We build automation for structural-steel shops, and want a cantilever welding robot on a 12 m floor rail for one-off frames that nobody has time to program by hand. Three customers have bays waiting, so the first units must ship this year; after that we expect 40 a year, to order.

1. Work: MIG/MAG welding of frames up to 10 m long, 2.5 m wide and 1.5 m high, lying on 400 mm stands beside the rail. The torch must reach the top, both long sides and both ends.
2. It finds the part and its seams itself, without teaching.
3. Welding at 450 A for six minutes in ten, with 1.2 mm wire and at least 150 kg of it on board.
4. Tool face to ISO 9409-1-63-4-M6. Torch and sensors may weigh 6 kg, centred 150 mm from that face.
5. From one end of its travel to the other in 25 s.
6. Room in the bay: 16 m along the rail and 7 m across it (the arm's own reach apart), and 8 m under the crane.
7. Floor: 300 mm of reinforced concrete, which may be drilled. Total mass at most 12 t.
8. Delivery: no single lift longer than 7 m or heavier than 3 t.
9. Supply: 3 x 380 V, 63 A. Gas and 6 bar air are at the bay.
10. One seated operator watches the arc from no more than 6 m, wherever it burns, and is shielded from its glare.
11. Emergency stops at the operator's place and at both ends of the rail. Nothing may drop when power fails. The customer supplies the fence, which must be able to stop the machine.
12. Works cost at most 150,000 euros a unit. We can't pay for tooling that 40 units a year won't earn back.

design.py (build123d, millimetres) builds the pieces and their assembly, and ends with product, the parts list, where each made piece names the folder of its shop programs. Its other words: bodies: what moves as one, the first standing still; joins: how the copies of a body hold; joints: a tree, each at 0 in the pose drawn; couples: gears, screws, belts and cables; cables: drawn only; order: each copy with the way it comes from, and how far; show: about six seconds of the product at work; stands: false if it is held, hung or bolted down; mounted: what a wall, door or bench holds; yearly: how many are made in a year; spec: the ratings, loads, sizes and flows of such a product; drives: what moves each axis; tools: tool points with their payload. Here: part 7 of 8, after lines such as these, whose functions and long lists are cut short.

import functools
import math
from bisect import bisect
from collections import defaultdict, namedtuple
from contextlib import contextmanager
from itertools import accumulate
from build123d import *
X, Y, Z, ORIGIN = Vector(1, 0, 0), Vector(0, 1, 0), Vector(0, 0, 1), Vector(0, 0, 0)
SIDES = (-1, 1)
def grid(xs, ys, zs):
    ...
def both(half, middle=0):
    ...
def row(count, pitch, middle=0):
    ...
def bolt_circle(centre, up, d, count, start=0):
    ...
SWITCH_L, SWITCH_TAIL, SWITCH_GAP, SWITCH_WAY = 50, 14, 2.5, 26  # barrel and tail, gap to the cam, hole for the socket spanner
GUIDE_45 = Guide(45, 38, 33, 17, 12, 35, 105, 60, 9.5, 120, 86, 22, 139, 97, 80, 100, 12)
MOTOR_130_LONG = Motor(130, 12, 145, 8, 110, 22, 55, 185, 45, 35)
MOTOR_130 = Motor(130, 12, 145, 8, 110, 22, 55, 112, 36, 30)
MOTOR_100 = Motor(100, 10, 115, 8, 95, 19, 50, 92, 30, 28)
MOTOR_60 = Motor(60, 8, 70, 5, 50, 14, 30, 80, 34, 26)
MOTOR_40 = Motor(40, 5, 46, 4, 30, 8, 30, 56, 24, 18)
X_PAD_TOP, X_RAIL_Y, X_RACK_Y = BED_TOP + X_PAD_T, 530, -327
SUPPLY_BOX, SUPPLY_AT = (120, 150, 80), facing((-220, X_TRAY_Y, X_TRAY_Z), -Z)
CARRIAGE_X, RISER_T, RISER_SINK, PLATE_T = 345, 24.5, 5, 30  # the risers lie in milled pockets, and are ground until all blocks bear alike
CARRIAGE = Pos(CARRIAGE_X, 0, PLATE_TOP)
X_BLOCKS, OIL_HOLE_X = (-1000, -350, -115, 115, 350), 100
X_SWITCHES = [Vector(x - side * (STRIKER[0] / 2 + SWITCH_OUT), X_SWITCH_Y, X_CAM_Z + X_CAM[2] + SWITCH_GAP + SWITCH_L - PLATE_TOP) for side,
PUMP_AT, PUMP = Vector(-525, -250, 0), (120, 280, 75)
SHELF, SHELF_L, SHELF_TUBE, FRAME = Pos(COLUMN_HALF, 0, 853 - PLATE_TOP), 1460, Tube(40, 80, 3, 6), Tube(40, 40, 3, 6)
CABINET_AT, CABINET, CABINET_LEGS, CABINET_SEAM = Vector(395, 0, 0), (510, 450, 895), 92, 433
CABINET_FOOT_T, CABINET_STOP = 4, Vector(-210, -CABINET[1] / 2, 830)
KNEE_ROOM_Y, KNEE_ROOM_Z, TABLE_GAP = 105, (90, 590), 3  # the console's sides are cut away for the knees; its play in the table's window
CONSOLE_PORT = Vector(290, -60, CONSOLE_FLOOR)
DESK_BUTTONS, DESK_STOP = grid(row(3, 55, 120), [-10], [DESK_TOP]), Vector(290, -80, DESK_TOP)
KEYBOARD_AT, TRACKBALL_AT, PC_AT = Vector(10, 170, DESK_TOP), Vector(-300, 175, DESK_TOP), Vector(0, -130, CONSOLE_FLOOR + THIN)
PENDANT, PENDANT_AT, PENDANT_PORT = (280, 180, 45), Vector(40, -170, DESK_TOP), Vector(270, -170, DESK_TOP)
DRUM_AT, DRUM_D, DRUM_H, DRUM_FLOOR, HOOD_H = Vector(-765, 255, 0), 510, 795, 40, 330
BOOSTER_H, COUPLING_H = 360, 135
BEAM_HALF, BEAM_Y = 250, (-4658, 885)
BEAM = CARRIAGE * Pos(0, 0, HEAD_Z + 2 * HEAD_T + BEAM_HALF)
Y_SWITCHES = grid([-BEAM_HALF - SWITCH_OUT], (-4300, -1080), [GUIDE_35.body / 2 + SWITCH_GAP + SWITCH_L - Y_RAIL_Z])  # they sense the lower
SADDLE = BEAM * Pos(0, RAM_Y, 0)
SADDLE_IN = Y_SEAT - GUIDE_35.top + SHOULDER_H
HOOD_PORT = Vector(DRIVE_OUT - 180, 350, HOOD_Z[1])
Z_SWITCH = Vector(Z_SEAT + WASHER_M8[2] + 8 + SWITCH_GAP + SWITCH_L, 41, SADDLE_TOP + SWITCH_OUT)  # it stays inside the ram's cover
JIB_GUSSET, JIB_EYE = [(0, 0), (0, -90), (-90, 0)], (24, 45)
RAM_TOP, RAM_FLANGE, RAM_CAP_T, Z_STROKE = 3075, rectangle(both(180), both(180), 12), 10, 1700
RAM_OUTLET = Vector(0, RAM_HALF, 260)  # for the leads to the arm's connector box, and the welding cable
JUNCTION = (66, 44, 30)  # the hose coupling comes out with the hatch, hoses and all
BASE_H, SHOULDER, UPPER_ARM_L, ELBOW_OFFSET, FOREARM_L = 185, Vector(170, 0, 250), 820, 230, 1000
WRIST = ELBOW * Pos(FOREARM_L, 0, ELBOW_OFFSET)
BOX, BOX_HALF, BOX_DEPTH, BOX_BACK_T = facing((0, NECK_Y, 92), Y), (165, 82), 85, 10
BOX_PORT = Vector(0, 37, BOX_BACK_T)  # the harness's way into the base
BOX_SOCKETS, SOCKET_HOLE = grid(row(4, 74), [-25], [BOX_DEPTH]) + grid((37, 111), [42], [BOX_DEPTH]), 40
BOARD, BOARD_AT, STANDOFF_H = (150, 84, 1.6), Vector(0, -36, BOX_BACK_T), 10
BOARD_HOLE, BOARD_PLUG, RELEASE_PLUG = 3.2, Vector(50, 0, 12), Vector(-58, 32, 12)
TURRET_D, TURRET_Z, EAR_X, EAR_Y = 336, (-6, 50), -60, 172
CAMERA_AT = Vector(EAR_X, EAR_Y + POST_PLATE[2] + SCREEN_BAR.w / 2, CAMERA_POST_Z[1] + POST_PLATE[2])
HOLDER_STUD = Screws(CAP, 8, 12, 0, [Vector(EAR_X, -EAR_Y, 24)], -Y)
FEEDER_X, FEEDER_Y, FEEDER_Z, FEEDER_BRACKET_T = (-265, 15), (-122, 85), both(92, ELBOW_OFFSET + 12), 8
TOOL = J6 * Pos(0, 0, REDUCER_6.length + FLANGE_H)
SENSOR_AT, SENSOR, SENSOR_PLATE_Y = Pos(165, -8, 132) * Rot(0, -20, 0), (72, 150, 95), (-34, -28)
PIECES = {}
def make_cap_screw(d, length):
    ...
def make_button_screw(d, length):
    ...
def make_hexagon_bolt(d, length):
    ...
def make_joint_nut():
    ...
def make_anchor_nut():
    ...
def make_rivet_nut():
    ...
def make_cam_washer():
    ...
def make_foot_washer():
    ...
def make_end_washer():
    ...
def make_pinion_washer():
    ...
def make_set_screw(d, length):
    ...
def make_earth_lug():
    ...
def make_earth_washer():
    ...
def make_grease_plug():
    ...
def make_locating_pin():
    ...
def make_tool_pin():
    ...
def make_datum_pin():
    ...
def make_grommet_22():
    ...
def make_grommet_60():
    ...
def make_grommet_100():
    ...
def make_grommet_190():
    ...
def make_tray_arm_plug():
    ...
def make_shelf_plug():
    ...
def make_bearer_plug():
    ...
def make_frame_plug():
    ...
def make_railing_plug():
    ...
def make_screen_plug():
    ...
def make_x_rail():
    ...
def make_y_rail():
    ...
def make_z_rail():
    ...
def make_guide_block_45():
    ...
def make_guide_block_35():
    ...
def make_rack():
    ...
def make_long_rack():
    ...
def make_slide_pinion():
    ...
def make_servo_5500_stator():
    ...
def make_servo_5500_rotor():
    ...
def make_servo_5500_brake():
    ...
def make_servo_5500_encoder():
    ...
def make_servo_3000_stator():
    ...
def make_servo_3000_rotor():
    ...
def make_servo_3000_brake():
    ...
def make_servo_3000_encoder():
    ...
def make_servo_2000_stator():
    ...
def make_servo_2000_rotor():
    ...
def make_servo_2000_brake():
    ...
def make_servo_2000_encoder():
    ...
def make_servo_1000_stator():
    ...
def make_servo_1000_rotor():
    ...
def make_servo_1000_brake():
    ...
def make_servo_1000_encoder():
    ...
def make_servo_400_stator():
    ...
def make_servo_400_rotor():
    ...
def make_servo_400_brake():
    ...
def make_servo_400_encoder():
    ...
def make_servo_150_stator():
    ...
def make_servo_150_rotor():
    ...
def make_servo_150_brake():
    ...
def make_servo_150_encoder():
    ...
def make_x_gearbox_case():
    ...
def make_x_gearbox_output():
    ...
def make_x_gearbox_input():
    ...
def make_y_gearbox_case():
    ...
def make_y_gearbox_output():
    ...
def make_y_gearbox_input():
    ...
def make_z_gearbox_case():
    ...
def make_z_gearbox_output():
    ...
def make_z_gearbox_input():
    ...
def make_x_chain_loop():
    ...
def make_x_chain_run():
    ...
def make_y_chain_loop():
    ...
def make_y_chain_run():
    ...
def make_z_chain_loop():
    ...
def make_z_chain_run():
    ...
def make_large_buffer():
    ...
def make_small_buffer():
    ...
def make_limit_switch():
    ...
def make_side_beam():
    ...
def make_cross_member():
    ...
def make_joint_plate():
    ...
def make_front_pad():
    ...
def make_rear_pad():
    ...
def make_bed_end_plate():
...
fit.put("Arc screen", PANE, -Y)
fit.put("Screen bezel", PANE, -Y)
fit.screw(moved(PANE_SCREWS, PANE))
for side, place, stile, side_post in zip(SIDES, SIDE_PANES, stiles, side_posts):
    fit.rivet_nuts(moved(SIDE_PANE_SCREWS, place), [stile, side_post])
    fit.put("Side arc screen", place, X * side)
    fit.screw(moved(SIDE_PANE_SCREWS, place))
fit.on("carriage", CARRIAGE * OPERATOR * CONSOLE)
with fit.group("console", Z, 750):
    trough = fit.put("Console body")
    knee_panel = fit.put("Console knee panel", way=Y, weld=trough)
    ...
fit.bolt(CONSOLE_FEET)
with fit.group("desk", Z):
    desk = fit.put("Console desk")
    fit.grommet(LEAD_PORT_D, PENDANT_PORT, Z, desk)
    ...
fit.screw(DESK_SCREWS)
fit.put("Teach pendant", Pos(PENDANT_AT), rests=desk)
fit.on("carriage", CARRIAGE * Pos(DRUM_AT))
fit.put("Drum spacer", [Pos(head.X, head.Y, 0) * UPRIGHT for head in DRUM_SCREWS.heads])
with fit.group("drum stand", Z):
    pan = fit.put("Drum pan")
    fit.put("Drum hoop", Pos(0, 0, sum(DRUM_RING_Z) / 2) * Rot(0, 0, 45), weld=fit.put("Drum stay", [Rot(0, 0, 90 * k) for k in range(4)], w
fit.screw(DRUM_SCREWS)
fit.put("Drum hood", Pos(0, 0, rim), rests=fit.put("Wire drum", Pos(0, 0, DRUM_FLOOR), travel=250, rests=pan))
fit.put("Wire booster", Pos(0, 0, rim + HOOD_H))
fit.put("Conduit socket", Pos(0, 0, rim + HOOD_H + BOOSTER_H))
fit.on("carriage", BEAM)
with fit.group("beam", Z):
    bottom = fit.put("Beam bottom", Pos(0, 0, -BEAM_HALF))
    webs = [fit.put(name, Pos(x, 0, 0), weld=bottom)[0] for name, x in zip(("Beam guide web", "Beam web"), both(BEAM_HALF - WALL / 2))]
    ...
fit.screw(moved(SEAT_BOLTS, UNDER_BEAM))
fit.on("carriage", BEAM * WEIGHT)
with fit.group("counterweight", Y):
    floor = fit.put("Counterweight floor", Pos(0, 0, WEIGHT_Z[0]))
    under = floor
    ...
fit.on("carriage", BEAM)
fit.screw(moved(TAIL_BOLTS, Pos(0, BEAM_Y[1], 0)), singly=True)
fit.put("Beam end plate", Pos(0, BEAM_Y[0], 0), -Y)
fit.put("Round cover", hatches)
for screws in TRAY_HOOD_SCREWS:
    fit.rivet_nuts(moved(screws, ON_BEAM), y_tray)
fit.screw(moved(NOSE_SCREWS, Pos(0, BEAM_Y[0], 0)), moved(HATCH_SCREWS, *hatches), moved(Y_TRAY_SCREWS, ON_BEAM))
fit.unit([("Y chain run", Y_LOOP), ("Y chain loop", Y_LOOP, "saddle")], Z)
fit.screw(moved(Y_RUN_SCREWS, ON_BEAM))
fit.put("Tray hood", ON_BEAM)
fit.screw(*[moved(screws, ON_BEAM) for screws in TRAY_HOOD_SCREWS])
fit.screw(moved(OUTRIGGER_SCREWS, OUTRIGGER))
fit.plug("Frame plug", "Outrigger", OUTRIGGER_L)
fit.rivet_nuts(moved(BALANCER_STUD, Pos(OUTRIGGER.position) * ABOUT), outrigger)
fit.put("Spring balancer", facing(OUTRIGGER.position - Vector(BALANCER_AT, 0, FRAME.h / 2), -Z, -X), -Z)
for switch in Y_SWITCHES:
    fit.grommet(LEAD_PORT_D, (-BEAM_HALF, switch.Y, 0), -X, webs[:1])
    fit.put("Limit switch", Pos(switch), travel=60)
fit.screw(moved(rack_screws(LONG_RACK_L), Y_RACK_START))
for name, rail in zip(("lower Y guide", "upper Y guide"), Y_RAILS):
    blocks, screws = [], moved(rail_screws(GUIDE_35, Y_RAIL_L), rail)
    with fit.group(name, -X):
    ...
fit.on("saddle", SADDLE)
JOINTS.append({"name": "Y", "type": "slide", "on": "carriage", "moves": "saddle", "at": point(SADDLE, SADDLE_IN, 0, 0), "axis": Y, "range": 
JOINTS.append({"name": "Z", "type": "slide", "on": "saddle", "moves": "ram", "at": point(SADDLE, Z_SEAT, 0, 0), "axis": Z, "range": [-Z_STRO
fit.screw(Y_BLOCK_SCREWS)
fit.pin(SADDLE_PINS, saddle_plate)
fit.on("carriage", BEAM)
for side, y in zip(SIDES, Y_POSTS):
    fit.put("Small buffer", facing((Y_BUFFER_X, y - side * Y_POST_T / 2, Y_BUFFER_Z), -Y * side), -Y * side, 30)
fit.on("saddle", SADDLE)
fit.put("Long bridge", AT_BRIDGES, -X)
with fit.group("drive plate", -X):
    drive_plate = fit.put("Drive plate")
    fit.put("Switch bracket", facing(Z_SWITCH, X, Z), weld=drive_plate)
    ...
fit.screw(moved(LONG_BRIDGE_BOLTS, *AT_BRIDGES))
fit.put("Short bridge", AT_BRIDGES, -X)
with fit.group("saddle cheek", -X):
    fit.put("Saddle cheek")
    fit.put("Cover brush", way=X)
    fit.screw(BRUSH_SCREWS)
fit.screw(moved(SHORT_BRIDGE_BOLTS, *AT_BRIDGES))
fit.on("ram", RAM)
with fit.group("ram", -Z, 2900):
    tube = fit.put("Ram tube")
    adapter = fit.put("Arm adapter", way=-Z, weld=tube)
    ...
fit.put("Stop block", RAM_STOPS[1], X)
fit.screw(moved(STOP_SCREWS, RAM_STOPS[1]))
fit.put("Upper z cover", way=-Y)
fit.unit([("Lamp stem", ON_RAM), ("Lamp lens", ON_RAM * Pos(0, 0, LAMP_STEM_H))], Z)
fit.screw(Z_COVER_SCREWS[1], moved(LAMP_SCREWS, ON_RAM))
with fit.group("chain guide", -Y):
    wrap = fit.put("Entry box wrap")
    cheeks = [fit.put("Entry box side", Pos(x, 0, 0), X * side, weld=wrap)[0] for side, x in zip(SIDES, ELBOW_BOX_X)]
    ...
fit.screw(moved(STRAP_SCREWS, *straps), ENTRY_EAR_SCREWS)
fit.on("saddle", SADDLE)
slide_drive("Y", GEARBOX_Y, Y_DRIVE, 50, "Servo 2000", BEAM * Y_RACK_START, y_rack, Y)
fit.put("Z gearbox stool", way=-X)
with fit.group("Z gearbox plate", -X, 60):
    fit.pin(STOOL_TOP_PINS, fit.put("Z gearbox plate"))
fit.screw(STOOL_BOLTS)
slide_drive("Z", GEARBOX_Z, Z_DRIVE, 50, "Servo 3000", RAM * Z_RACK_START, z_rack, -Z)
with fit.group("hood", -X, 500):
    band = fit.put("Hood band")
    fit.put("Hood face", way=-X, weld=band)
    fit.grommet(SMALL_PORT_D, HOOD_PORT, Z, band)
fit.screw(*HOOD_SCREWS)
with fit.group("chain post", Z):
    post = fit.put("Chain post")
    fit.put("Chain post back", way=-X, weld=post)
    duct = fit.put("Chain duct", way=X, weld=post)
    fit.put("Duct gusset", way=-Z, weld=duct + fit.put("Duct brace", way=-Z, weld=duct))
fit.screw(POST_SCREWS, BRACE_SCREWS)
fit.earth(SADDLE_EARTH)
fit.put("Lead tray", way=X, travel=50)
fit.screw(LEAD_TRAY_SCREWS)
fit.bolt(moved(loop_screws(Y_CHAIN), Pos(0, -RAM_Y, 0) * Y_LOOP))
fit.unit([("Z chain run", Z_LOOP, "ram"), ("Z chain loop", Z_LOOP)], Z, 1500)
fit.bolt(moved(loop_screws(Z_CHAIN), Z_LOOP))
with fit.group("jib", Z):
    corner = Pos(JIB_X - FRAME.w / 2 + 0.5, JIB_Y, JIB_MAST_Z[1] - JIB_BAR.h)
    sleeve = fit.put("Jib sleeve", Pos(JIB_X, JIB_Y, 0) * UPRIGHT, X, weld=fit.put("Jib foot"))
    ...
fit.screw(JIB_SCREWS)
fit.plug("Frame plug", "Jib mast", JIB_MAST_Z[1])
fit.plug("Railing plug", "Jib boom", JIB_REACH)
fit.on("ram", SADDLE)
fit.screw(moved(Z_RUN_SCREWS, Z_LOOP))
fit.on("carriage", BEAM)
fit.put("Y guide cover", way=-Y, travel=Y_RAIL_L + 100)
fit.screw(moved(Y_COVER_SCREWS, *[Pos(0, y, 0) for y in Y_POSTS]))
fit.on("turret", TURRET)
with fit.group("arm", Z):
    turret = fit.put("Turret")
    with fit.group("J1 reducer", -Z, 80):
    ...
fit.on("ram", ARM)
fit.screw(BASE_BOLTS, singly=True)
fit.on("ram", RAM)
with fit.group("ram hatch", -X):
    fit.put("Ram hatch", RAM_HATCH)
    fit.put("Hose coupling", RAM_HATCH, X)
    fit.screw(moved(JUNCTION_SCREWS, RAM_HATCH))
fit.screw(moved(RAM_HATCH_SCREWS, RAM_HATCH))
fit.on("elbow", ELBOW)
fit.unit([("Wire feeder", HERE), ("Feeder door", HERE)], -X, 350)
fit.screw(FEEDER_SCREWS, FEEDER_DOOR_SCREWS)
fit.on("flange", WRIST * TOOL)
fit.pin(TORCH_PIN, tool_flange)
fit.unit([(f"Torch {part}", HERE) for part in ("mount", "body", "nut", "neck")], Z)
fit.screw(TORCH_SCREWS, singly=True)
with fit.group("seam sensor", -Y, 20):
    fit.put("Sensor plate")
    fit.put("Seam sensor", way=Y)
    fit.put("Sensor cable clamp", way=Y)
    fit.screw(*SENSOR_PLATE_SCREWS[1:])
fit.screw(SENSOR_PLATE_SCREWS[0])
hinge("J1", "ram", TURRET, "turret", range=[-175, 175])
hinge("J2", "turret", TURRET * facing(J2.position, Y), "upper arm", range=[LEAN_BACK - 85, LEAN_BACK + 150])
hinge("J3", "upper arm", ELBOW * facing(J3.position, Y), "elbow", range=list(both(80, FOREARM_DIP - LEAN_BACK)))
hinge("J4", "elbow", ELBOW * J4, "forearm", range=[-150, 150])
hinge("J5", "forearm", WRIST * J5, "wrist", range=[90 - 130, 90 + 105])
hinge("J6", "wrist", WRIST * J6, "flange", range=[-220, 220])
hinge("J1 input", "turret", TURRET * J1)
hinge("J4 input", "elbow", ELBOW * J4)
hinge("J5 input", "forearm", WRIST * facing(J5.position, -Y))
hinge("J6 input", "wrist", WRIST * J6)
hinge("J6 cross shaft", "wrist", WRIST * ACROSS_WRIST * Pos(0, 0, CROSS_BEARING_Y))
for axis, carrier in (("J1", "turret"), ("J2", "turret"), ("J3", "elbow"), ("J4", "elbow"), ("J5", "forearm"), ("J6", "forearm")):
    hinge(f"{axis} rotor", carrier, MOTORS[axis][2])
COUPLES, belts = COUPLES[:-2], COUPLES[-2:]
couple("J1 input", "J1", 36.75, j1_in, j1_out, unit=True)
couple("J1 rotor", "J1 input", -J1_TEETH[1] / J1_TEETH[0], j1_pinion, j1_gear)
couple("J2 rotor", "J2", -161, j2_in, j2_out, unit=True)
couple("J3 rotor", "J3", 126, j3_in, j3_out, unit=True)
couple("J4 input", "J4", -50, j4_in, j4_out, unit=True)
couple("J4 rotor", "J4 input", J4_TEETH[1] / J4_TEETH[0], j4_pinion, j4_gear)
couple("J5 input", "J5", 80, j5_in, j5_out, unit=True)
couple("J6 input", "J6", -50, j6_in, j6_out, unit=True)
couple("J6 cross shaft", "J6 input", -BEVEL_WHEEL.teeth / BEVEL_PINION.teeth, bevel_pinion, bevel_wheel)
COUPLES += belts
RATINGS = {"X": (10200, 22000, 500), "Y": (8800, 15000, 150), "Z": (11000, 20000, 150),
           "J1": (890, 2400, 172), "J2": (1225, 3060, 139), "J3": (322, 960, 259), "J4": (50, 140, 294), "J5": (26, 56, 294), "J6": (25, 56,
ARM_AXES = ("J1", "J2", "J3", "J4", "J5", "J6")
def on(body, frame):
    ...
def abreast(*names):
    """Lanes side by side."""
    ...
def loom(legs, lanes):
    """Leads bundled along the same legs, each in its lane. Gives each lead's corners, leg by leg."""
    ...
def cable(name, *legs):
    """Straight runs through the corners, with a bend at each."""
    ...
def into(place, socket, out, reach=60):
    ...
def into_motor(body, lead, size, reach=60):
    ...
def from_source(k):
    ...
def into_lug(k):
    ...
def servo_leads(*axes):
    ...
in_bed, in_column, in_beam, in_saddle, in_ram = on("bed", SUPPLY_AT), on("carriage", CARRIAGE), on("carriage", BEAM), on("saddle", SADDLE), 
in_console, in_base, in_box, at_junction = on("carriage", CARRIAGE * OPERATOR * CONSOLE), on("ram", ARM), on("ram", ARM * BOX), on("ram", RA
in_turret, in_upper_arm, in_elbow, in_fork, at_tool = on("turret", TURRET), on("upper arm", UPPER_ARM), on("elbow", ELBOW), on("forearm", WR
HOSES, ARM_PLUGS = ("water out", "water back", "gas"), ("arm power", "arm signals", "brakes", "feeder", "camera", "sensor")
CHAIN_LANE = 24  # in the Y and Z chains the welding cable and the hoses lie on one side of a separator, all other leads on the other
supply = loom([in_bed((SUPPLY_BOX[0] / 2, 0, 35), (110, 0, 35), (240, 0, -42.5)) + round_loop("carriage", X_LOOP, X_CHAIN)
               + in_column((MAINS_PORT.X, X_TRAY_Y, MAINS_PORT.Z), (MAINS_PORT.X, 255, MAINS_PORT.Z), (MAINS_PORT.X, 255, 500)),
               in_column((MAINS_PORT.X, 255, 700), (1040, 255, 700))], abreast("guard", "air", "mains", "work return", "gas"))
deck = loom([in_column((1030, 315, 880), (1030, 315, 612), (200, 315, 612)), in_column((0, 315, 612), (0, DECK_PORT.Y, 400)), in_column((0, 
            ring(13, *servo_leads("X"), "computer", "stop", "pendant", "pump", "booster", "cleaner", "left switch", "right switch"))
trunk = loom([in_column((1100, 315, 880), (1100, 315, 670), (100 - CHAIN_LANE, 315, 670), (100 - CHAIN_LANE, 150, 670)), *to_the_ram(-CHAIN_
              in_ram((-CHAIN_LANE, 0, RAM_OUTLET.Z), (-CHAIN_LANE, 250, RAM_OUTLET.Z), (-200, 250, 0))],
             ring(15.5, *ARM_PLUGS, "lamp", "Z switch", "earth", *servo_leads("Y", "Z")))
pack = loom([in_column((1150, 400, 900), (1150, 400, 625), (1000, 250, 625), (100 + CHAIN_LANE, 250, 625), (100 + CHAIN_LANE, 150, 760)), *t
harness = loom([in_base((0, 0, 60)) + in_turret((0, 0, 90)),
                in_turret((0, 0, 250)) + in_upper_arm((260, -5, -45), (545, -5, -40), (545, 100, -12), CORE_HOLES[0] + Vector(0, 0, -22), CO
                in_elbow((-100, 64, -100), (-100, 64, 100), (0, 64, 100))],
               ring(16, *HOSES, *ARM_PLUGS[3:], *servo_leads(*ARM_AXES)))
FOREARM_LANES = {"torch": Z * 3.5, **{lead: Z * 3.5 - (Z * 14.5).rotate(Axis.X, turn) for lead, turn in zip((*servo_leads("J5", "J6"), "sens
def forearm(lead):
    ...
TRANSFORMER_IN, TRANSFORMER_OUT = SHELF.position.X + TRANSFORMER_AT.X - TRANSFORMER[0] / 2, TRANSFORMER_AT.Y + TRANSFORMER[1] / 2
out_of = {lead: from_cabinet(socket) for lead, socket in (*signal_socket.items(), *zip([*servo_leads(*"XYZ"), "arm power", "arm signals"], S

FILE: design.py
for side, lead, spot in zip(SIDES, ("left switch", "right switch"), X_SWITCHES):
    cable(lead, out_of[lead], deck(lead, 0, 2), in_column(*grid((side * 100, spot.X), [spot.Y], [-PLATE_T - 3]), spot + Z * SWITCH_TAIL))
for lane, lead, spot in zip(both(3), ("front switch", "rear switch"), Y_SWITCHES):
    cable(lead, out_of[lead], in_column((1060, 310 + lane, 880), (1060, 310 + lane, 720), (150, 310 + lane, 720), (150, 100 + lane, 800)),
          in_beam((150, 100 + lane, 60), (-100 + lane, -700, 60), *grid((-100 + lane, -BEAM_HALF, spot.X), [spot.Y], [0]), spot + Z * SWITCH_TAIL))
for side in SIDES:  # oil to each block of the carriage; racks and the other blocks are greased by hand, those of Y from above and below their cover
    for lane, x in zip(row(len(X_BLOCKS), 7), X_BLOCKS):
        outlet, run, nipple = PUMP_AT + Vector(40 + lane, side * PUMP[1] / 2, 16), side * (480 - lane), Vector(x + GUIDE_45.length / 2 + 10, side * X_RAIL_Y, RISER_SINK - PLATE_T - RISER_T - 9)
        cable("oil", in_column(outlet, (outlet.X, run, outlet.Z), *grid([x + OIL_HOLE_X], (run, nipple.Y), [outlet.Z]), *grid([x + OIL_HOLE_X], [nipple.Y], (0, -PLATE_T, nipple.Z)), nipple))
cable("earth", into(in_bed, (SUPPLY_BOX[0] / 2, 55, 62), X)[::-1], into_lug(0))
cable("earth", in_column((TRANSFORMER_IN, 110, 520)), into_lug(1))
cable("pump", out_of["pump"], deck("pump"), into(in_column, PUMP_AT + Vector(0, 110, PUMP[2]), Z))
cable("booster", out_of["booster"], deck("booster"), in_column((-475, 0, 150), (-440, 320, 320), (-440, 320, 1340)), into(in_column, DRUM_AT + Vector(55, 0, 1340), X))
to_desk = loom([in_console((540, -40, 125), (440, 150, 125), (CONSOLE_PORT.X, 150, 125), CONSOLE_PORT - Z * 75, CONSOLE_PORT + Z * 55)], abreast("computer", "stop", "pendant"))
for lead, end in (("computer", in_console(PC_AT + Vector(200, 70, 55))), ("stop", into(in_console, DESK_STOP - Z * 45, -Z)),
                  ("pendant", in_console(PENDANT_PORT - Z * 100, PENDANT_PORT, PENDANT_PORT + Z * 32, PENDANT_AT + Vector(PENDANT[0] / 2, 0, 32)))):
    cable(lead, out_of[lead], deck(lead), to_desk(lead), end)
for k, under in enumerate([*(spot - Z * 45 for spot in (*DESK_BUTTONS[::-1], TRACKBALL_AT)), KEYBOARD_AT]):
    socket = PC_AT + Vector(120 - 40 * k, 140, 40)
    cable("button", into(in_console, socket, Y)[::-1], in_console((socket.X, socket.Y + 60, KNEE_ROOM_Z[1] + 20), (under.X, under.Y, KNEE_ROOM_Z[1] + 20), under))

cable("stop", on("carriage", CARRIAGE * SHELF * Pos(CABINET_AT))(CABINET_STOP + Y * 45, CABINET_STOP + Y * 110, (-168, -60, 300), (-168, 55, 300)))

# Saddle and ram
for k, lead in enumerate(servo_leads("Y", "Z")):
    x, port = SADDLE_IN + 35 + 18 * k, HOOD_PORT + Y * (18 - 12 * k)
    cable(lead, out_of[lead], trunk(lead, 0, 4), in_saddle((x, -290, 540), (x, -290, 395), (x, port.Y, 395), port + Z * 45, port - Z * 130, (port.X - 190, port.Y, 120)),
          into_motor("saddle", lead, MOTOR_130 if k < 2 else MOTOR_130_LONG, 80))
cable("Z switch", out_of["Z switch"], trunk("Z switch", 0, 4), in_saddle((-285, -290, 540), (-285, -290, 425), (-285, 215, 425), (Z_SWITCH.X + 9, 215, Z_SWITCH.Z), Z_SWITCH + Vector(9, 5, 0)))
cable("earth", into_lug(2)[::-1], in_column((380, 205, 620), (60, 205, 620), (60, 170, 900)), trunk("earth", 1, 4), in_saddle((-200, -270, 520), (-200, -270, 415), (-200, 132, 415)), into_lug(5))
cable("earth", into_lug(4)[::-1], in_saddle((-245, 52, 420), (-245, -330, 420), (-190, -340, 570)), trunk("earth", 4, 5), in_ram((-18, -370, 1505)), into_lug(3))
cable("lamp", out_of["lamp"], trunk("lamp", 0, 6), in_ram((0, 0, 1800), (0, 0, RAM_TOP + RAM_CAP_T)))

# Arm: six leads come out at the back of the ram and plug into the connector box, where the arm's own harness begins
socket_of = dict(zip(ARM_PLUGS, BOX_SOCKETS))
for lead, reach in zip(ARM_PLUGS, (66, 48, 36, 26, 22, 30)):
    start = from_source(1) + in_column((1100, 400, 1070)) if lead == "feeder" else out_of[lead]
    cable(lead, start, trunk(lead), in_box((-250, socket_of[lead].Y + 35, BOX_DEPTH + 19 + reach)), into(in_box, socket_of[lead] + Z * 19, Z, reach))
for lead, plug in (("brakes", BOARD_PLUG), ("brakes", RELEASE_PLUG), ("arm power", BOARD_PLUG + Y * 9)):
    cable("board", into(in_box, socket_of[lead] - Z * 18, -Z, 14)[::-1], into(in_box, BOARD_AT + Z * STANDOFF_H + plug, Z, 18))
cable("backup", into(in_box, socket_of["arm signals"] - Vector(0, 16, 18), -Z, 14)[::-1], into(in_box, BOARD_AT + Z * STANDOFF_H + BOARD_PLUG - Y * 10, Z, 18))
ARM_LEADS = (*ARM_PLUGS[3:], *servo_leads(*ARM_AXES))
from_box = {}
for lead, lane in zip(ARM_LEADS, bolt_circle(ORIGIN, Z, 36, len(ARM_LEADS))):
    socket = socket_of["arm power" if "power" in lead else "arm signals" if "encoder" in lead else lead]
    from_box[lead] = into(in_box, socket + lane * 0.6 - Z * 18, -Z, 28)[::-1] + in_box(*[BOX_PORT + lane + Z * z for z in (29, -BOX_BACK_T, -120)])
for lead in servo_leads("J1"):
    cable(lead, from_box[lead], harness(lead, 0, 1), in_turret((-35, 0, 160), (-35, -85, 160), (-250, -85, 160)), into_motor("turret", lead, MOTOR_130, 40))
for lead in servo_leads("J2"):
    cable(lead, from_box[lead], harness(lead, 0, 1), in_turret((5, 60, 150)), into_motor("turret", lead, MOTOR_130, 50))
for lead in servo_leads("J3"):
    cable(lead, from_box[lead], harness(lead, 0, 2), into_motor("elbow", lead, MOTOR_100, 50))
for lead in servo_leads("J4"):
    cable(lead, from_box[lead], harness(lead), in_elbow((200, 100, 110), (240, 160, 170)), into_motor("elbow", lead, MOTOR_60, 30))
for lead in servo_leads("J5", "J6"):
    cable(lead, from_box[lead], harness(lead), in_elbow((73, 56, 125)), forearm(lead), in_fork((-425, 1.8 * FOREARM_LANES[lead].Y, 3), (-345, 3 * FOREARM_LANES[lead].Y, 3)), into_motor("forearm", lead, MOTOR_40, 16))

# Welding set
ON_DRUM = DRUM_AT + Z * (DRUM_FLOOR + DRUM_H + HOOD_H + BOOSTER_H + COUPLING_H)
for lead, k, lane, y in (("water out", 5, -22, 72), ("water back", 6, 0, 55), ("gas", None, 22, 38)):
    start = supply(lead, 0, 1) + pack(lead, 1) if k is None else from_source(k) + in_column((1150, 380 + 20 * k, 1070)) + pack(lead)
    cable(lead, start, into(at_junction, (lane, -11, -JUNCTION[2]), -Z, 170))
    cable(lead, into(at_junction, (lane, 11, -JUNCTION[2]), -Z, 150)[::-1], harness(lead), in_elbow((85, y + 10, 100)), into(in_elbow, (FEEDER_X[1], y, 190), X, 70))
cable("feeder", from_box["feeder"], harness("feeder"), in_elbow((85, 82, 100)), into(in_elbow, (FEEDER_X[1], 72, 210), X, 70))
# The welding cable hangs outside the arm, in free air: in a bight for J1, through the holder on the turret, and past the axes of J2 and J3
HOLDER_EYE = HOLDER_STUD.heads[0] - Y * 40
cable("welding", from_source(2), in_column((1150, 420, 1070)), pack("welding"),
      in_ram((CHAIN_LANE, 0, RAM_OUTLET.Z), (CHAIN_LANE, 270, RAM_OUTLET.Z), (20, 330, -330), (190, 280, -330), (212, 230, -40), (212, 60, -40)),
      in_turret(HOLDER_EYE + Z * 110, SHOULDER - Y * 200), in_upper_arm((430, 40, 145), (UPPER_ARM_L, 0, 130)), in_elbow((100, -160, 120), (100, -80, 232), (FEEDER_X[1], -80, 232)))
# The wire's low-friction conduit hangs outside, from the balancer's hook and the jib's eye; the bight between them is the slack for Y and Z
HOOK, EYE = point(BEAM.inverse() * fit.places["Spring balancer"][0], -35, 0, 280), point(SADDLE.inverse() * fit.places["Jib eye"][0], 0, 0, 13 - JIB_EYE[1])
cable("liner", in_column(ON_DRUM, ON_DRUM + Z * 400), in_beam(HOOK + Y * 230, HOOK - Y * 230, HOOK + Vector(-120, -850, -2700)), in_saddle(EYE + Y * 230, EYE - Y * 320, EYE + Vector(0, -320, -1500)),
      into(in_elbow, (FEEDER_X[0] - 10, 0, ELBOW_OFFSET), -X, 560))
cable("camera", from_box["camera"], harness("camera", 0, 1), in_turret((-20, 60, 140), (EAR_X, CAMERA_AT.Y - 28, 140), CAMERA_AT - Y * 28))
# The torch cable is water-cooled: 25 mm2 of braid in the return hose (11), the wire's liner in the gas hose (7) and the feed hose (6), in a sheath. With the wrist straight it bows out between the fork's arms
cable("torch", in_elbow((FEEDER_X[1] + 25, 0, ELBOW_OFFSET + 3.5)), forearm("torch"), in_fork((-420, 0, 10), (-330, 0, 15), (-215, 0, 15), (-120, 0, -77), (0, 0, -77)), on("wrist", WRIST)(Z * 20), at_tool(-Z * 3))
cable("sensor", from_box["sensor"], harness("sensor"), in_elbow((73, 56, 125)), forearm("sensor"), in_fork((-420, 14, 8), (-220, 14, 12), (-130, 22, -75), (65, 22, -75)),
      at_tool((65, 22, -25), (130, 22, -25), (130, 10, -150), (191, 4, -150), (191, 4, 5)), into(on("flange", WRIST * TOOL * SENSOR_AT), (-10, 30, -SENSOR[2] / 2 - 50), -Z, 15))

if __name__ == "__main__":
    assembly = Compound(children=[
        *[place * make_levelling_plate() for place in fit.places["Levelling plate"]],  # Levelling plate
        *[place * make_side_beam() for place in fit.places["Side beam"]],  # Side beam
        *[place * make_cross_member() for place in fit.places["Cross member"]],  # Cross member
        *[place * make_joint_plate() for place in fit.places["Joint plate"]],  # Joint plate
        *[place * make_foot_plate() for place in fit.places["Foot plate"]],  # Foot plate
        *[place * make_tray_arm() for place in fit.places["Tray arm"]],  # Tray arm
        *[place * make_front_pad() for place in fit.places["Front pad"]],  # Front pad
        *[place * make_rear_pad() for place in fit.places["Rear pad"]],  # Rear pad
        *[place * make_bed_end_plate() for place in fit.places["Bed end plate"]],  # Bed end plate
        *[place * make_locating_pin() for place in fit.places["Locating pin"]],  # Locating pin
        *[place * make_datum_pin() for place in fit.places["Datum pin"]],  # Datum pin
        *[place * make_tray_arm_plug() for place in fit.places["Tray arm plug"]],  # Tray arm plug
        *[place * make_rating_plate() for place in fit.places["Rating plate"]],  # Rating plate
        *[place * make_hexagon_bolt(20, 65) for place in fit.places["Hexagon bolt M20x65"]],  # Hexagon bolt M20x65
        *[place * make_joint_nut() for place in fit.places["Joint nut"]],  # Joint nut
        *[place * make_foot_washer() for place in fit.places["Foot washer"]],  # Foot washer
        *[place * make_hexagon_bolt(20, 45) for place in fit.places["Hexagon bolt M20x45"]],  # Hexagon bolt M20x45
        *[place * make_hexagon_bolt(16, 45) for place in fit.places["Hexagon bolt M16x45"]],  # Hexagon bolt M16x45
        *[place * make_foot_cover() for place in fit.places["Foot cover"]],  # Foot cover

        *[place * make_button_screw(6, 12) for place in fit.places["Button screw M6x12"]],  # Button screw M6x12
        *[place * make_bed_end_cover() for place in fit.places["Bed end cover"]],  # Bed end cover
        *[place * make_button_screw(6, 8) for place in fit.places["Button screw M6x8"]],  # Button screw M6x8
        *[place * make_long_rack() for place in fit.places["Long rack"]],  # Long rack
        *[place * make_rack() for place in fit.places["Rack"]],  # Rack
        *[place * make_cap_screw(8, 40) for place in fit.places["Cap screw M8x40"]],  # Cap screw M8x40
        *[place * make_deck_sheet() for place in fit.places["Deck sheet"]],  # Deck sheet
        *[place * make_button_screw(5, 8) for place in fit.places["Button screw M5x8"]],  # Button screw M5x8
        *[place * make_x_cam() for place in fit.places["X cam"]],  # X cam
        *[place * make_rack_shield() for place in fit.places["Rack shield"]],  # Rack shield
        *[place * make_rail_shield() for place in fit.places["Rail shield"]],  # Rail shield
        *[place * make_x_rail() for place in fit.places["X rail"]],  # X rail
        *[place * make_cap_screw(12, 35) for place in fit.places["Cap screw M12x35"]],  # Cap screw M12x35
        *[place * make_guide_block_45() for place in fit.places["Guide block 45"]],  # Guide block 45
        *[place * make_rivet_nut() for place in fit.places["Rivet nut"]],  # Rivet nut
        *[place * make_x_chain_tray() for place in fit.places["X chain tray"]],  # X chain tray
        *[place * make_x_chain_run() for place in fit.places["X chain run"]],  # X chain run
        *[place * make_x_chain_loop() for place in fit.places["X chain loop"]],  # X chain loop
        *[place * make_supply_box() for place in fit.places["Supply box"]],  # Supply box
        *[place * make_button_screw(6, 16) for place in fit.places["Button screw M6x16"]],  # Button screw M6x16
        *[place * make_anchor_nut() for place in fit.places["Anchor nut"]],  # Anchor nut
        *[place * make_earth_lug() for place in fit.places["Earth lug"]],  # Earth lug
        *[place * make_earth_washer() for place in fit.places["Earth washer"]],  # Earth washer
        *[place * make_button_screw(6, 10) for place in fit.places["Button screw M6x10"]],  # Button screw M6x10
        *[place * make_kick_stop() for place in fit.places["Kick stop"]],  # Kick stop
        *[place * make_riser() for place in fit.places["Riser"]],  # Riser
        *[place * make_carriage_plate() for place in fit.places["Carriage plate"]],  # Carriage plate
        *[place * make_striker() for place in fit.places["Striker"]],  # Striker
        *[place * make_switch_bracket() for place in fit.places["Switch bracket"]],  # Switch bracket
        *[place * make_limit_switch() for place in fit.places["Limit switch"]],  # Limit switch
        *[place * make_large_buffer() for place in fit.places["Large buffer"]],  # Large buffer
        *[place * make_cap_screw(12, 55) for place in fit.places["Cap screw M12x55"]],  # Cap screw M12x55
        *[place * make_drive_disc() for place in fit.places["Drive disc"]],  # Drive disc
        *[place * make_x_gearbox_case() for place in fit.places["X gearbox case"]],  # X gearbox case
        *[place * make_x_gearbox_output() for place in fit.places["X gearbox output"]],  # X gearbox output
        *[place * make_x_gearbox_input() for place in fit.places["X gearbox input"]],  # X gearbox input
        *[place * make_slide_pinion() for place in fit.places["Slide pinion"]],  # Slide pinion
        *[place * make_pinion_washer() for place in fit.places["Pinion washer"]],  # Pinion washer
        *[place * make_hexagon_bolt(16, 35) for place in fit.places["Hexagon bolt M16x35"]],  # Hexagon bolt M16x35
        *[place * make_servo_5500_stator() for place in fit.places["Servo 5500 stator"]],  # Servo 5500 stator
        *[place * make_servo_5500_rotor() for place in fit.places["Servo 5500 rotor"]],  # Servo 5500 rotor
        *[place * make_servo_5500_brake() for place in fit.places["Servo 5500 brake"]],  # Servo 5500 brake
        *[place * make_servo_5500_encoder() for place in fit.places["Servo 5500 encoder"]],  # Servo 5500 encoder
        *[place * make_cap_screw(12, 30) for place in fit.places["Cap screw M12x30"]],  # Cap screw M12x30
        *[place * make_column_flange() for place in fit.places["Column flange"]],  # Column flange
        *[place * make_column_rear_wall() for place in fit.places["Column rear wall"]],  # Column rear wall
        *[place * make_column_left_wall() for place in fit.places["Column left wall"]],  # Column left wall
        *[place * make_column_diaphragm() for place in fit.places["Column diaphragm"]],  # Column diaphragm
        *[place * make_column_right_wall() for place in fit.places["Column right wall"]],  # Column right wall
        *[place * make_column_front_wall() for place in fit.places["Column front wall"]],  # Column front wall
        *[place * make_column_head() for place in fit.places["Column head"]],  # Column head
        *[place * make_foot_gusset() for place in fit.places["Foot gusset"]],  # Foot gusset
        *[place * make_chain_arm() for place in fit.places["Chain arm"]],  # Chain arm
        *[place * make_shelf_bracket() for place in fit.places["Shelf bracket"]],  # Shelf bracket
        *[place * make_shelf_bearer() for place in fit.places["Shelf bearer"]],  # Shelf bearer
        *[place * make_shelf_tie() for place in fit.places["Shelf tie"]],  # Shelf tie
        *[place * make_shelf_sheet() for place in fit.places["Shelf sheet"]],  # Shelf sheet
        *[place * make_stand_leg() for place in fit.places["Stand leg"]],  # Stand leg
        *[place * make_stand_bar() for place in fit.places["Stand bar"]],  # Stand bar
        *[place * make_stand_top() for place in fit.places["Stand top"]],  # Stand top
        *[place * make_hexagon_bolt(24, 50) for place in fit.places["Hexagon bolt M24x50"]],  # Hexagon bolt M24x50
        *[place * make_grommet_100() for place in fit.places["Grommet 100"]],  # Grommet 100
        *[place * make_grommet_190() for place in fit.places["Grommet 190"]],  # Grommet 190
        *[place * make_grommet_60() for place in fit.places["Grommet 60"]],  # Grommet 60
        *[place * make_lubrication_pump() for place in fit.places["Lubrication pump"]],  # Lubrication pump
        *[place * make_cleaner_shelf() for place in fit.places["Cleaner shelf"]],  # Cleaner shelf
        *[place * make_torch_cleaner() for place in fit.places["Torch cleaner"]],  # Torch cleaner
        *[place * make_cap_screw(8, 20) for place in fit.places["Cap screw M8x20"]],  # Cap screw M8x20
        *[place * make_front_guard() for place in fit.places["Front guard"]],  # Front guard
        *[place * make_edge_trim() for place in fit.places["Edge trim"]],  # Edge trim
        *[place * make_rear_guard() for place in fit.places["Rear guard"]],  # Rear guard
        *[place * make_shelf_plug() for place in fit.places["Shelf plug"]],  # Shelf plug
        *[place * make_controller_cabinet() for place in fit.places["Controller cabinet"]],  # Controller cabinet
        *[place * make_control_rack() for place in fit.places["Control rack"]],  # Control rack
        *[place * make_servo_drive() for place in fit.places["Servo drive"]],  # Servo drive
        *[place * make_transformer() for place in fit.places["Transformer"]],  # Transformer
        *[place * make_power_source() for place in fit.places["Power source"]],  # Power source
        *[place * make_power_source_side() for place in fit.places["Power source side"]],  # Power source side
        *[place * make_power_source_panel() for place in fit.places["Power source panel"]],  # Power source panel
        *[place * make_emergency_stop() for place in fit.places["Emergency stop"]],  # Emergency stop
        *[place * make_deck_bearer() for place in fit.places["Deck bearer"]],  # Deck bearer
        *[place * make_deck_joist() for place in fit.places["Deck joist"]],  # Deck joist
        *[place * make_deck_cross_bar() for place in fit.places["Deck cross bar"]],  # Deck cross bar
        *[place * make_deck_floor() for place in fit.places["Deck floor"]],  # Deck floor
        *[place * make_deck_post() for place in fit.places["Deck post"]],  # Deck post
        *[place * make_table_leg() for place in fit.places["Table leg"]],  # Table leg
        *[place * make_deck_side_bar() for place in fit.places["Deck side bar"]],  # Deck side bar
        *[place * make_table_top() for place in fit.places["Table top"]],  # Table top
        *[place * make_stool_leg() for place in fit.places["Stool leg"]],  # Stool leg
        *[place * make_short_stool_rung() for place in fit.places["Short stool rung"]],  # Short stool rung
        *[place * make_long_stool_rung() for place in fit.places["Long stool rung"]],  # Long stool rung
        *[place * make_stool_seat() for place in fit.places["Stool seat"]],  # Stool seat
        *[place * make_railing_post() for place in fit.places["Railing post"]],  # Railing post
        *[place * make_railing_bar() for place in fit.places["Railing bar"]],  # Railing bar
        *[place * make_screen_bar() for place in fit.places["Screen bar"]],  # Screen bar
        *[place * make_screen_stile() for place in fit.places["Screen stile"]],  # Screen stile
        *[place * make_side_screen_post() for place in fit.places["Side screen post"]],  # Side screen post
        *[place * make_side_screen_bar() for place in fit.places["Side screen bar"]],  # Side screen bar
        *[place * make_side_arc_screen() for place in fit.places["Side arc screen"]],  # Side arc screen
        *[place * make_bearer_plug() for place in fit.places["Bearer plug"]],  # Bearer plug
        *[place * make_frame_plug() for place in fit.places["Frame plug"]],  # Frame plug
        *[place * make_railing_plug() for place in fit.places["Railing plug"]],  # Railing plug
        *[place * make_screen_plug() for place in fit.places["Screen plug"]],  # Screen plug
        *[place * make_arc_screen() for place in fit.places["Arc screen"]],  # Arc screen
        *[place * make_screen_bezel() for place in fit.places["Screen bezel"]],  # Screen bezel
        *[place * make_console_body() for place in fit.places["Console body"]],  # Console body
        *[place * make_console_knee_panel() for place in fit.places["Console knee panel"]],  # Console knee panel
        *[place * make_left_console_side() for place in fit.places["Left console side"]],  # Left console side
        *[place * make_right_console_side() for place in fit.places["Right console side"]],  # Right console side
        *[place * make_planning_computer() for place in fit.places["Planning computer"]],  # Planning computer
        *[place * make_console_desk() for place in fit.places["Console desk"]],  # Console desk
        *[place * make_grommet_22() for place in fit.places["Grommet 22"]],  # Grommet 22
        *[place * make_keyboard() for place in fit.places["Keyboard"]],  # Keyboard
        *[place * make_trackball() for place in fit.places["Trackball"]],  # Trackball
        *[place * make_push_button() for place in fit.places["Push button"]],  # Push button
        *[place * make_button_nut() for place in fit.places["Button nut"]],  # Button nut
        *[place * make_teach_pendant() for place in fit.places["Teach pendant"]],  # Teach pendant
        *[place * make_drum_spacer() for place in fit.places["Drum spacer"]],  # Drum spacer
        *[place * make_drum_pan() for place in fit.places["Drum pan"]],  # Drum pan
        *[place * make_drum_stay() for place in fit.places["Drum stay"]],  # Drum stay
        *[place * make_drum_hoop() for place in fit.places["Drum hoop"]],  # Drum hoop
        *[place * make_cap_screw(8, 55) for place in fit.places["Cap screw M8x55"]],  # Cap screw M8x55
        *[place * make_wire_drum() for place in fit.places["Wire drum"]],  # Wire drum
        *[place * make_drum_hood() for place in fit.places["Drum hood"]],  # Drum hood
        *[place * make_wire_booster() for place in fit.places["Wire booster"]],  # Wire booster
        *[place * make_conduit_socket() for place in fit.places["Conduit socket"]],  # Conduit socket
        *[place * make_beam_bottom() for place in fit.places["Beam bottom"]],  # Beam bottom
        *[place * make_beam_guide_web() for place in fit.places["Beam guide web"]],  # Beam guide web
        *[place * make_beam_web() for place in fit.places["Beam web"]],  # Beam web
        *[place * make_beam_diaphragm() for place in fit.places["Beam diaphragm"]],  # Beam diaphragm
        *[place * make_nose_frame() for place in fit.places["Nose frame"]],  # Nose frame
        *[place * make_beam_top() for place in fit.places["Beam top"]],  # Beam top
        *[place * make_beam_seat() for place in fit.places["Beam seat"]],  # Beam seat
        *[place * make_tail_flange() for place in fit.places["Tail flange"]],  # Tail flange
        *[place * make_seat_gusset() for place in fit.places["Seat gusset"]],  # Seat gusset
        *[place * make_tail_rib() for place in fit.places["Tail rib"]],  # Tail rib
        *[place * make_y_end_post() for place in fit.places["Y end post"]],  # Y end post
        *[place * make_upper_y_pad() for place in fit.places["Upper y pad"]],  # Upper y pad
        *[place * make_lower_y_pad() for place in fit.places["Lower y pad"]],  # Lower y pad
        *[place * make_hexagon_bolt(20, 70) for place in fit.places["Hexagon bolt M20x70"]],  # Hexagon bolt M20x70
        *[place * make_counterweight_floor() for place in fit.places["Counterweight floor"]],  # Counterweight floor
        *[place * make_counterweight_slab() for place in fit.places["Counterweight slab"]],  # Counterweight slab
        *[place * make_counterweight_front() for place in fit.places["Counterweight front"]],  # Counterweight front
        *[place * make_counterweight_back() for place in fit.places["Counterweight back"]],  # Counterweight back
        *[place * make_counterweight_shell() for place in fit.places["Counterweight shell"]],  # Counterweight shell
        *[place * make_lifting_lug() for place in fit.places["Lifting lug"]],  # Lifting lug
        *[place * make_cap_screw(20, 45) for place in fit.places["Cap screw M20x45"]],  # Cap screw M20x45
        *[place * make_beam_end_plate() for place in fit.places["Beam end plate"]],  # Beam end plate
        *[place * make_round_cover() for place in fit.places["Round cover"]],  # Round cover
        *[place * make_y_chain_tray() for place in fit.places["Y chain tray"]],  # Y chain tray
        *[place * make_button_screw(8, 20) for place in fit.places["Button screw M8x20"]],  # Button screw M8x20
        *[place * make_y_chain_run() for place in fit.places["Y chain run"]],  # Y chain run
        *[place * make_y_chain_loop() for place in fit.places["Y chain loop"]],  # Y chain loop
        *[place * make_tray_hood() for place in fit.places["Tray hood"]],  # Tray hood
        *[place * make_outrigger_flange() for place in fit.places["Outrigger flange"]],  # Outrigger flange
        *[place * make_outrigger() for place in fit.places["Outrigger"]],  # Outrigger
        *[place * make_spring_balancer() for place in fit.places["Spring balancer"]],  # Spring balancer
        *[place * make_y_rail() for place in fit.places["Y rail"]],  # Y rail
        *[place * make_guide_block_35() for place in fit.places["Guide block 35"]],  # Guide block 35
        *[place * make_cap_screw(8, 30) for place in fit.places["Cap screw M8x30"]],  # Cap screw M8x30
        *[place * make_saddle_plate() for place in fit.places["Saddle plate"]],  # Saddle plate
        *[place * make_cap_screw(10, 25) for place in fit.places["Cap screw M10x25"]],  # Cap screw M10x25
        *[place * make_small_buffer() for place in fit.places["Small buffer"]],  # Small buffer
        *[place * make_long_bridge() for place in fit.places["Long bridge"]],  # Long bridge
        *[place * make_drive_plate() for place in fit.places["Drive plate"]],  # Drive plate
        *[place * make_stop_block() for place in fit.places["Stop block"]],  # Stop block
        *[place * make_cap_screw(10, 30) for place in fit.places["Cap screw M10x30"]],  # Cap screw M10x30
        *[place * make_cap_screw(10, 40) for place in fit.places["Cap screw M10x40"]],  # Cap screw M10x40
        *[place * make_cap_screw(16, 110) for place in fit.places["Cap screw M16x110"]],  # Cap screw M16x110
        *[place * make_short_bridge() for place in fit.places["Short bridge"]],  # Short bridge
        *[place * make_saddle_cheek() for place in fit.places["Saddle cheek"]],  # Saddle cheek
        *[place * make_cover_brush() for place in fit.places["Cover brush"]],  # Cover brush
        *[place * make_ram_tube() for place in fit.places["Ram tube"]],  # Ram tube
        *[place * make_arm_adapter() for place in fit.places["Arm adapter"]],  # Arm adapter
        *[place * make_ram_cap() for place in fit.places["Ram cap"]],  # Ram cap
        *[place * make_z_pad() for place in fit.places["Z pad"]],  # Z pad
        *[place * make_z_rail() for place in fit.places["Z rail"]],  # Z rail
        *[place * make_cam_washer() for place in fit.places["Cam washer"]],  # Cam washer
        *[place * make_lower_z_cover() for place in fit.places["Lower z cover"]],  # Lower z cover
        *[place * make_cap_screw(8, 10) for place in fit.places["Cap screw M8x10"]],  # Cap screw M8x10
        *[place * make_upper_z_cover() for place in fit.places["Upper z cover"]],  # Upper z cover
        *[place * make_lamp_stem() for place in fit.places["Lamp stem"]],  # Lamp stem
        *[place * make_lamp_lens() for place in fit.places["Lamp lens"]],  # Lamp lens
        *[place * make_entry_box_wrap() for place in fit.places["Entry box wrap"]],  # Entry box wrap
        *[place * make_entry_box_side() for place in fit.places["Entry box side"]],  # Entry box side
        *[place * make_chain_guide() for place in fit.places["Chain guide"]],  # Chain guide
        *[place * make_entry_box_ear() for place in fit.places["Entry box ear"]],  # Entry box ear
        *[place * make_guide_bracket() for place in fit.places["Guide bracket"]],  # Guide bracket
        *[place * make_button_screw(5, 6) for place in fit.places["Button screw M5x6"]],  # Button screw M5x6
        *[place * make_y_gearbox_case() for place in fit.places["Y gearbox case"]],  # Y gearbox case
        *[place * make_y_gearbox_output() for place in fit.places["Y gearbox output"]],  # Y gearbox output
        *[place * make_y_gearbox_input() for place in fit.places["Y gearbox input"]],  # Y gearbox input
        *[place * make_servo_2000_stator() for place in fit.places["Servo 2000 stator"]],  # Servo 2000 stator
        *[place * make_servo_2000_rotor() for place in fit.places["Servo 2000 rotor"]],  # Servo 2000 rotor
        *[place * make_servo_2000_brake() for place in fit.places["Servo 2000 brake"]],  # Servo 2000 brake
        *[place * make_servo_2000_encoder() for place in fit.places["Servo 2000 encoder"]],  # Servo 2000 encoder
        *[place * make_cap_screw(8, 25) for place in fit.places["Cap screw M8x25"]],  # Cap screw M8x25
        *[place * make_z_gearbox_stool() for place in fit.places["Z gearbox stool"]],  # Z gearbox stool
        *[place * make_z_gearbox_plate() for place in fit.places["Z gearbox plate"]],  # Z gearbox plate
        *[place * make_cap_screw(12, 110) for place in fit.places["Cap screw M12x110"]],  # Cap screw M12x110
        *[place * make_z_gearbox_case() for place in fit.places["Z gearbox case"]],  # Z gearbox case
        *[place * make_z_gearbox_output() for place in fit.places["Z gearbox output"]],  # Z gearbox output
        *[place * make_z_gearbox_input() for place in fit.places["Z gearbox input"]],  # Z gearbox input
        *[place * make_servo_3000_stator() for place in fit.places["Servo 3000 stator"]],  # Servo 3000 stator
        *[place * make_servo_3000_rotor() for place in fit.places["Servo 3000 rotor"]],  # Servo 3000 rotor
        *[place * make_servo_3000_brake() for place in fit.places["Servo 3000 brake"]],  # Servo 3000 brake
        *[place * make_servo_3000_encoder() for place in fit.places["Servo 3000 encoder"]],  # Servo 3000 encoder
        *[place * make_hood_band() for place in fit.places["Hood band"]],  # Hood band
        *[place * make_hood_face() for place in fit.places["Hood face"]],  # Hood face
        *[place * make_chain_post() for place in fit.places["Chain post"]],  # Chain post
        *[place * make_chain_post_back() for place in fit.places["Chain post back"]],  # Chain post back
        *[place * make_chain_duct() for place in fit.places["Chain duct"]],  # Chain duct
        *[place * make_duct_brace() for place in fit.places["Duct brace"]],  # Duct brace
        *[place * make_duct_gusset() for place in fit.places["Duct gusset"]],  # Duct gusset
        *[place * make_lead_tray() for place in fit.places["Lead tray"]],  # Lead tray
        *[place * make_z_chain_run() for place in fit.places["Z chain run"]],  # Z chain run
        *[place * make_z_chain_loop() for place in fit.places["Z chain loop"]],  # Z chain loop
        *[place * make_jib_foot() for place in fit.places["Jib foot"]],  # Jib foot
        *[place * make_jib_sleeve() for place in fit.places["Jib sleeve"]],  # Jib sleeve
        *[place * make_jib_mast() for place in fit.places["Jib mast"]],  # Jib mast
        *[place * make_jib_boom() for place in fit.places["Jib boom"]],  # Jib boom
        *[place * make_jib_gusset() for place in fit.places["Jib gusset"]],  # Jib gusset
        *[place * make_jib_eye() for place in fit.places["Jib eye"]],  # Jib eye
        *[place * make_y_guide_cover() for place in fit.places["Y guide cover"]],  # Y guide cover
        *[place * make_turret() for place in fit.places["Turret"]],  # Turret
        *[place * make_j1_reducer_case() for place in fit.places["J1 reducer case"]],  # J1 reducer case
        *[place * make_j1_reducer_output() for place in fit.places["J1 reducer output"]],  # J1 reducer output
        *[place * make_j1_reducer_input() for place in fit.places["J1 reducer input"]],  # J1 reducer input
        *[place * make_j1_centre_gear() for place in fit.places["J1 centre gear"]],  # J1 centre gear
        *[place * make_cap_screw(10, 35) for place in fit.places["Cap screw M10x35"]],  # Cap screw M10x35
        *[place * make_arm_base() for place in fit.places["Arm base"]],  # Arm base
        *[place * make_base_seal() for place in fit.places["Base seal"]],  # Base seal
        *[place * make_connector_box_back() for place in fit.places["Connector box back"]],  # Connector box back
        *[place * make_cap_screw(6, 20) for place in fit.places["Cap screw M6x20"]],  # Cap screw M6x20
        *[place * make_board_standoff() for place in fit.places["Board standoff"]],  # Board standoff
        *[place * make_brake_board() for place in fit.places["Brake board"]],  # Brake board
        *[place * make_cap_screw(3, 6) for place in fit.places["Cap screw M3x6"]],  # Cap screw M3x6
        *[place * make_connector_box() for place in fit.places["Connector box"]],  # Connector box
        *[place * make_circular_socket() for place in fit.places["Circular socket"]],  # Circular socket
        *[place * make_socket_nut() for place in fit.places["Socket nut"]],  # Socket nut
        *[place * make_button_screw(4, 10) for place in fit.places["Button screw M4x10"]],  # Button screw M4x10
        *[place * make_j1_cable_tube() for place in fit.places["J1 cable tube"]],  # J1 cable tube
        *[place * make_turret_grommet() for place in fit.places["Turret grommet"]],  # Turret grommet
        *[place * make_j1_pinion() for place in fit.places["J1 pinion"]],  # J1 pinion
        *[place * make_set_screw(6, 8) for place in fit.places["Set screw M6x8"]],  # Set screw M6x8
        *[place * make_shoulder_seal() for place in fit.places["Shoulder seal"]],  # Shoulder seal
        *[place * make_j2_reducer_case() for place in fit.places["J2 reducer case"]],  # J2 reducer case
        *[place * make_j2_reducer_output() for place in fit.places["J2 reducer output"]],  # J2 reducer output
        *[place * make_j2_reducer_input() for place in fit.places["J2 reducer input"]],  # J2 reducer input
        *[place * make_grease_plug() for place in fit.places["Grease plug"]],  # Grease plug

        *[place * make_camera_post() for place in fit.places["Camera post"]],  # Camera post
        *[place * make_camera_post_plate() for place in fit.places["Camera post plate"]],  # Camera post plate
        *[place * make_scanning_camera() for place in fit.places["Scanning camera"]],  # Scanning camera
        *[place * make_hose_holder() for place in fit.places["Hose holder"]],  # Hose holder
        *[place * make_dowel() for place in fit.places["Dowel"]],  # Dowel
        *[place * make_upper_arm() for place in fit.places["Upper arm"]],  # Upper arm
        *[place * make_elbow_housing() for place in fit.places["Elbow housing"]],  # Elbow housing
        *[place * make_elbow_seal() for place in fit.places["Elbow seal"]],  # Elbow seal
        *[place * make_j3_reducer_case() for place in fit.places["J3 reducer case"]],  # J3 reducer case
        *[place * make_j3_reducer_output() for place in fit.places["J3 reducer output"]],  # J3 reducer output
        *[place * make_j3_reducer_input() for place in fit.places["J3 reducer input"]],  # J3 reducer input
        *[place * make_cap_screw(6, 25) for place in fit.places["Cap screw M6x25"]],  # Cap screw M6x25
        *[place * make_servo_1000_stator() for place in fit.places["Servo 1000 stator"]],  # Servo 1000 stator
        *[place * make_servo_1000_rotor() for place in fit.places["Servo 1000 rotor"]],  # Servo 1000 rotor
        *[place * make_servo_1000_brake() for place in fit.places["Servo 1000 brake"]],  # Servo 1000 brake
        *[place * make_servo_1000_encoder() for place in fit.places["Servo 1000 encoder"]],  # Servo 1000 encoder
        *[place * make_servo_400_stator() for place in fit.places["Servo 400 stator"]],  # Servo 400 stator
        *[place * make_servo_400_rotor() for place in fit.places["Servo 400 rotor"]],  # Servo 400 rotor
        *[place * make_servo_400_brake() for place in fit.places["Servo 400 brake"]],  # Servo 400 brake
        *[place * make_servo_400_encoder() for place in fit.places["Servo 400 encoder"]],  # Servo 400 encoder
        *[place * make_cap_screw(5, 16) for place in fit.places["Cap screw M5x16"]],  # Cap screw M5x16
        *[place * make_j4_pinion() for place in fit.places["J4 pinion"]],  # J4 pinion
        *[place * make_end_washer() for place in fit.places["End washer"]],  # End washer
        *[place * make_button_screw(5, 12) for place in fit.places["Button screw M5x12"]],  # Button screw M5x12
        *[place * make_j4_reducer_case() for place in fit.places["J4 reducer case"]],  # J4 reducer case
        *[place * make_j4_reducer_output() for place in fit.places["J4 reducer output"]],  # J4 reducer output
        *[place * make_j4_reducer_input() for place in fit.places["J4 reducer input"]],  # J4 reducer input
        *[place * make_j4_drive_tube() for place in fit.places["J4 drive tube"]],  # J4 drive tube
        *[place * make_set_screw(4, 5) for place in fit.places["Set screw M4x5"]],  # Set screw M4x5
        *[place * make_cap_screw(5, 20) for place in fit.places["Cap screw M5x20"]],  # Cap screw M5x20
        *[place * make_bearing_6809_inner() for place in fit.places["Bearing 6809 inner"]],  # Bearing 6809 inner
        *[place * make_bearing_6809_outer() for place in fit.places["Bearing 6809 outer"]],  # Bearing 6809 outer
        *[place * make_j4_gear() for place in fit.places["J4 gear"]],  # J4 gear
        *[place * make_gear_case_cover() for place in fit.places["Gear case cover"]],  # Gear case cover
        *[place * make_gear_case_seal() for place in fit.places["Gear case seal"]],  # Gear case seal
        *[place * make_elbow_lid() for place in fit.places["Elbow lid"]],  # Elbow lid
        *[place * make_blind_grommet() for place in fit.places["Blind grommet"]],  # Blind grommet
        *[place * make_feeder_bracket() for place in fit.places["Feeder bracket"]],  # Feeder bracket
        *[place * make_button_screw(4, 12) for place in fit.places["Button screw M4x12"]],  # Button screw M4x12
        *[place * make_forearm_hub() for place in fit.places["Forearm hub"]],  # Forearm hub
        *[place * make_j4_cable_tube() for place in fit.places["J4 cable tube"]],  # J4 cable tube
        *[place * make_harness_grommet() for place in fit.places["Harness grommet"]],  # Harness grommet
        *[place * make_forearm_fork() for place in fit.places["Forearm fork"]],  # Forearm fork
        *[place * make_forearm_tube() for place in fit.places["Forearm tube"]],  # Forearm tube
        *[place * make_wrist_housing() for place in fit.places["Wrist housing"]],  # Wrist housing
        *[place * make_j5_reducer_case() for place in fit.places["J5 reducer case"]],  # J5 reducer case
        *[place * make_j5_reducer_output() for place in fit.places["J5 reducer output"]],  # J5 reducer output
        *[place * make_j5_reducer_input() for place in fit.places["J5 reducer input"]],  # J5 reducer input
        *[place * make_cap_screw(4, 16) for place in fit.places["Cap screw M4x16"]],  # Cap screw M4x16
        *[place * make_cap_screw(4, 12) for place in fit.places["Cap screw M4x12"]],  # Cap screw M4x12
        *[place * make_cross_shaft() for place in fit.places["Cross shaft"]],  # Cross shaft
        *[place * make_bearing_6001_inner() for place in fit.places["Bearing 6001 inner"]],  # Bearing 6001 inner
        *[place * make_bearing_6001_outer() for place in fit.places["Bearing 6001 outer"]],  # Bearing 6001 outer
        *[place * make_wrist_trunnion() for place in fit.places["Wrist trunnion"]],  # Wrist trunnion
        *[place * make_bevel_pinion() for place in fit.places["Bevel pinion"]],  # Bevel pinion
        *[place * make_bearing_6812_inner() for place in fit.places["Bearing 6812 inner"]],  # Bearing 6812 inner
        *[place * make_bearing_6812_outer() for place in fit.places["Bearing 6812 outer"]],  # Bearing 6812 outer
        *[place * make_cap_screw(4, 30) for place in fit.places["Cap screw M4x30"]],  # Cap screw M4x30
        *[place * make_j6_reducer_case() for place in fit.places["J6 reducer case"]],  # J6 reducer case
        *[place * make_j6_reducer_output() for place in fit.places["J6 reducer output"]],  # J6 reducer output
        *[place * make_j6_reducer_input() for place in fit.places["J6 reducer input"]],  # J6 reducer input
        *[place * make_wrist_spindle() for place in fit.places["Wrist spindle"]],  # Wrist spindle
        *[place * make_bevel_wheel() for place in fit.places["Bevel wheel"]],  # Bevel wheel
        *[place * make_motor_plate() for place in fit.places["Motor plate"]],  # Motor plate
        *[place * make_servo_150_stator() for place in fit.places["Servo 150 stator"]],  # Servo 150 stator
        *[place * make_servo_150_rotor() for place in fit.places["Servo 150 rotor"]],  # Servo 150 rotor
        *[place * make_servo_150_brake() for place in fit.places["Servo 150 brake"]],  # Servo 150 brake
        *[place * make_servo_150_encoder() for place in fit.places["Servo 150 encoder"]],  # Servo 150 encoder
        *[place * make_cap_screw(4, 10) for place in fit.places["Cap screw M4x10"]],  # Cap screw M4x10
        *[place * make_timing_pulley() for place in fit.places["Timing pulley"]],  # Timing pulley
        *[place * make_j5_belt() for place in fit.places["J5 belt"]],  # J5 belt
        *[place * make_j5_belt_cover() for place in fit.places["J5 belt cover"]],  # J5 belt cover
        *[place * make_button_screw(5, 30) for place in fit.places["Button screw M5x30"]],  # Button screw M5x30
        *[place * make_j6_belt() for place in fit.places["J6 belt"]],  # J6 belt
        *[place * make_j6_belt_cover() for place in fit.places["J6 belt cover"]],  # J6 belt cover
        *[place * make_tool_flange() for place in fit.places["Tool flange"]],  # Tool flange
        *[place * make_j6_cable_tube() for place in fit.places["J6 cable tube"]],  # J6 cable tube
        *[place * make_wrist_grommet() for place in fit.places["Wrist grommet"]],  # Wrist grommet
        *[place * make_wrist_boot() for place in fit.places["Wrist boot"]],  # Wrist boot
        *[place * make_cap_screw(16, 40) for place in fit.places["Cap screw M16x40"]],  # Cap screw M16x40
        *[place * make_ram_hatch() for place in fit.places["Ram hatch"]],  # Ram hatch
        *[place * make_hose_coupling() for place in fit.places["Hose coupling"]],  # Hose coupling
        *[place * make_wire_feeder() for place in fit.places["Wire feeder"]],  # Wire feeder
        *[place * make_feeder_door() for place in fit.places["Feeder door"]],  # Feeder door
        *[place * make_tool_pin() for place in fit.places["Tool pin"]],  # Tool pin
        *[place * make_torch_mount() for place in fit.places["Torch mount"]],  # Torch mount
        *[place * make_torch_body() for place in fit.places["Torch body"]],  # Torch body
        *[place * make_torch_nut() for place in fit.places["Torch nut"]],  # Torch nut
        *[place * make_torch_neck() for place in fit.places["Torch neck"]],  # Torch neck
        *[place * make_cap_screw(6, 16) for place in fit.places["Cap screw M6x16"]],  # Cap screw M6x16
        *[place * make_sensor_plate() for place in fit.places["Sensor plate"]],  # Sensor plate
        *[place * make_seam_sensor() for place in fit.places["Seam sensor"]],  # Seam sensor
        *[place * make_sensor_cable_clamp() for place in fit.places["Sensor cable clamp"]],  # Sensor cable clamp
    ])

product = {
    "name": "Nine-axis cantilever welding robot on a 12 m floor rail",
    "yearly": 40,

    "pieces": PIECES,
    "bodies": dict(fit.bodies),
    "joins": fit.joins,  # welds are MAG fillet welds
    "joints": JOINTS,
    "couples": COUPLES,
    "drives": [{"joint": axis, "by": MOTORS[axis][:2], "rated": rated, "peak": peak, "speed": speed, "brake": True, **({"with": "J5"} if axis == "J6" else {})} for axis, (rated, peak, speed) in RATINGS.items()],
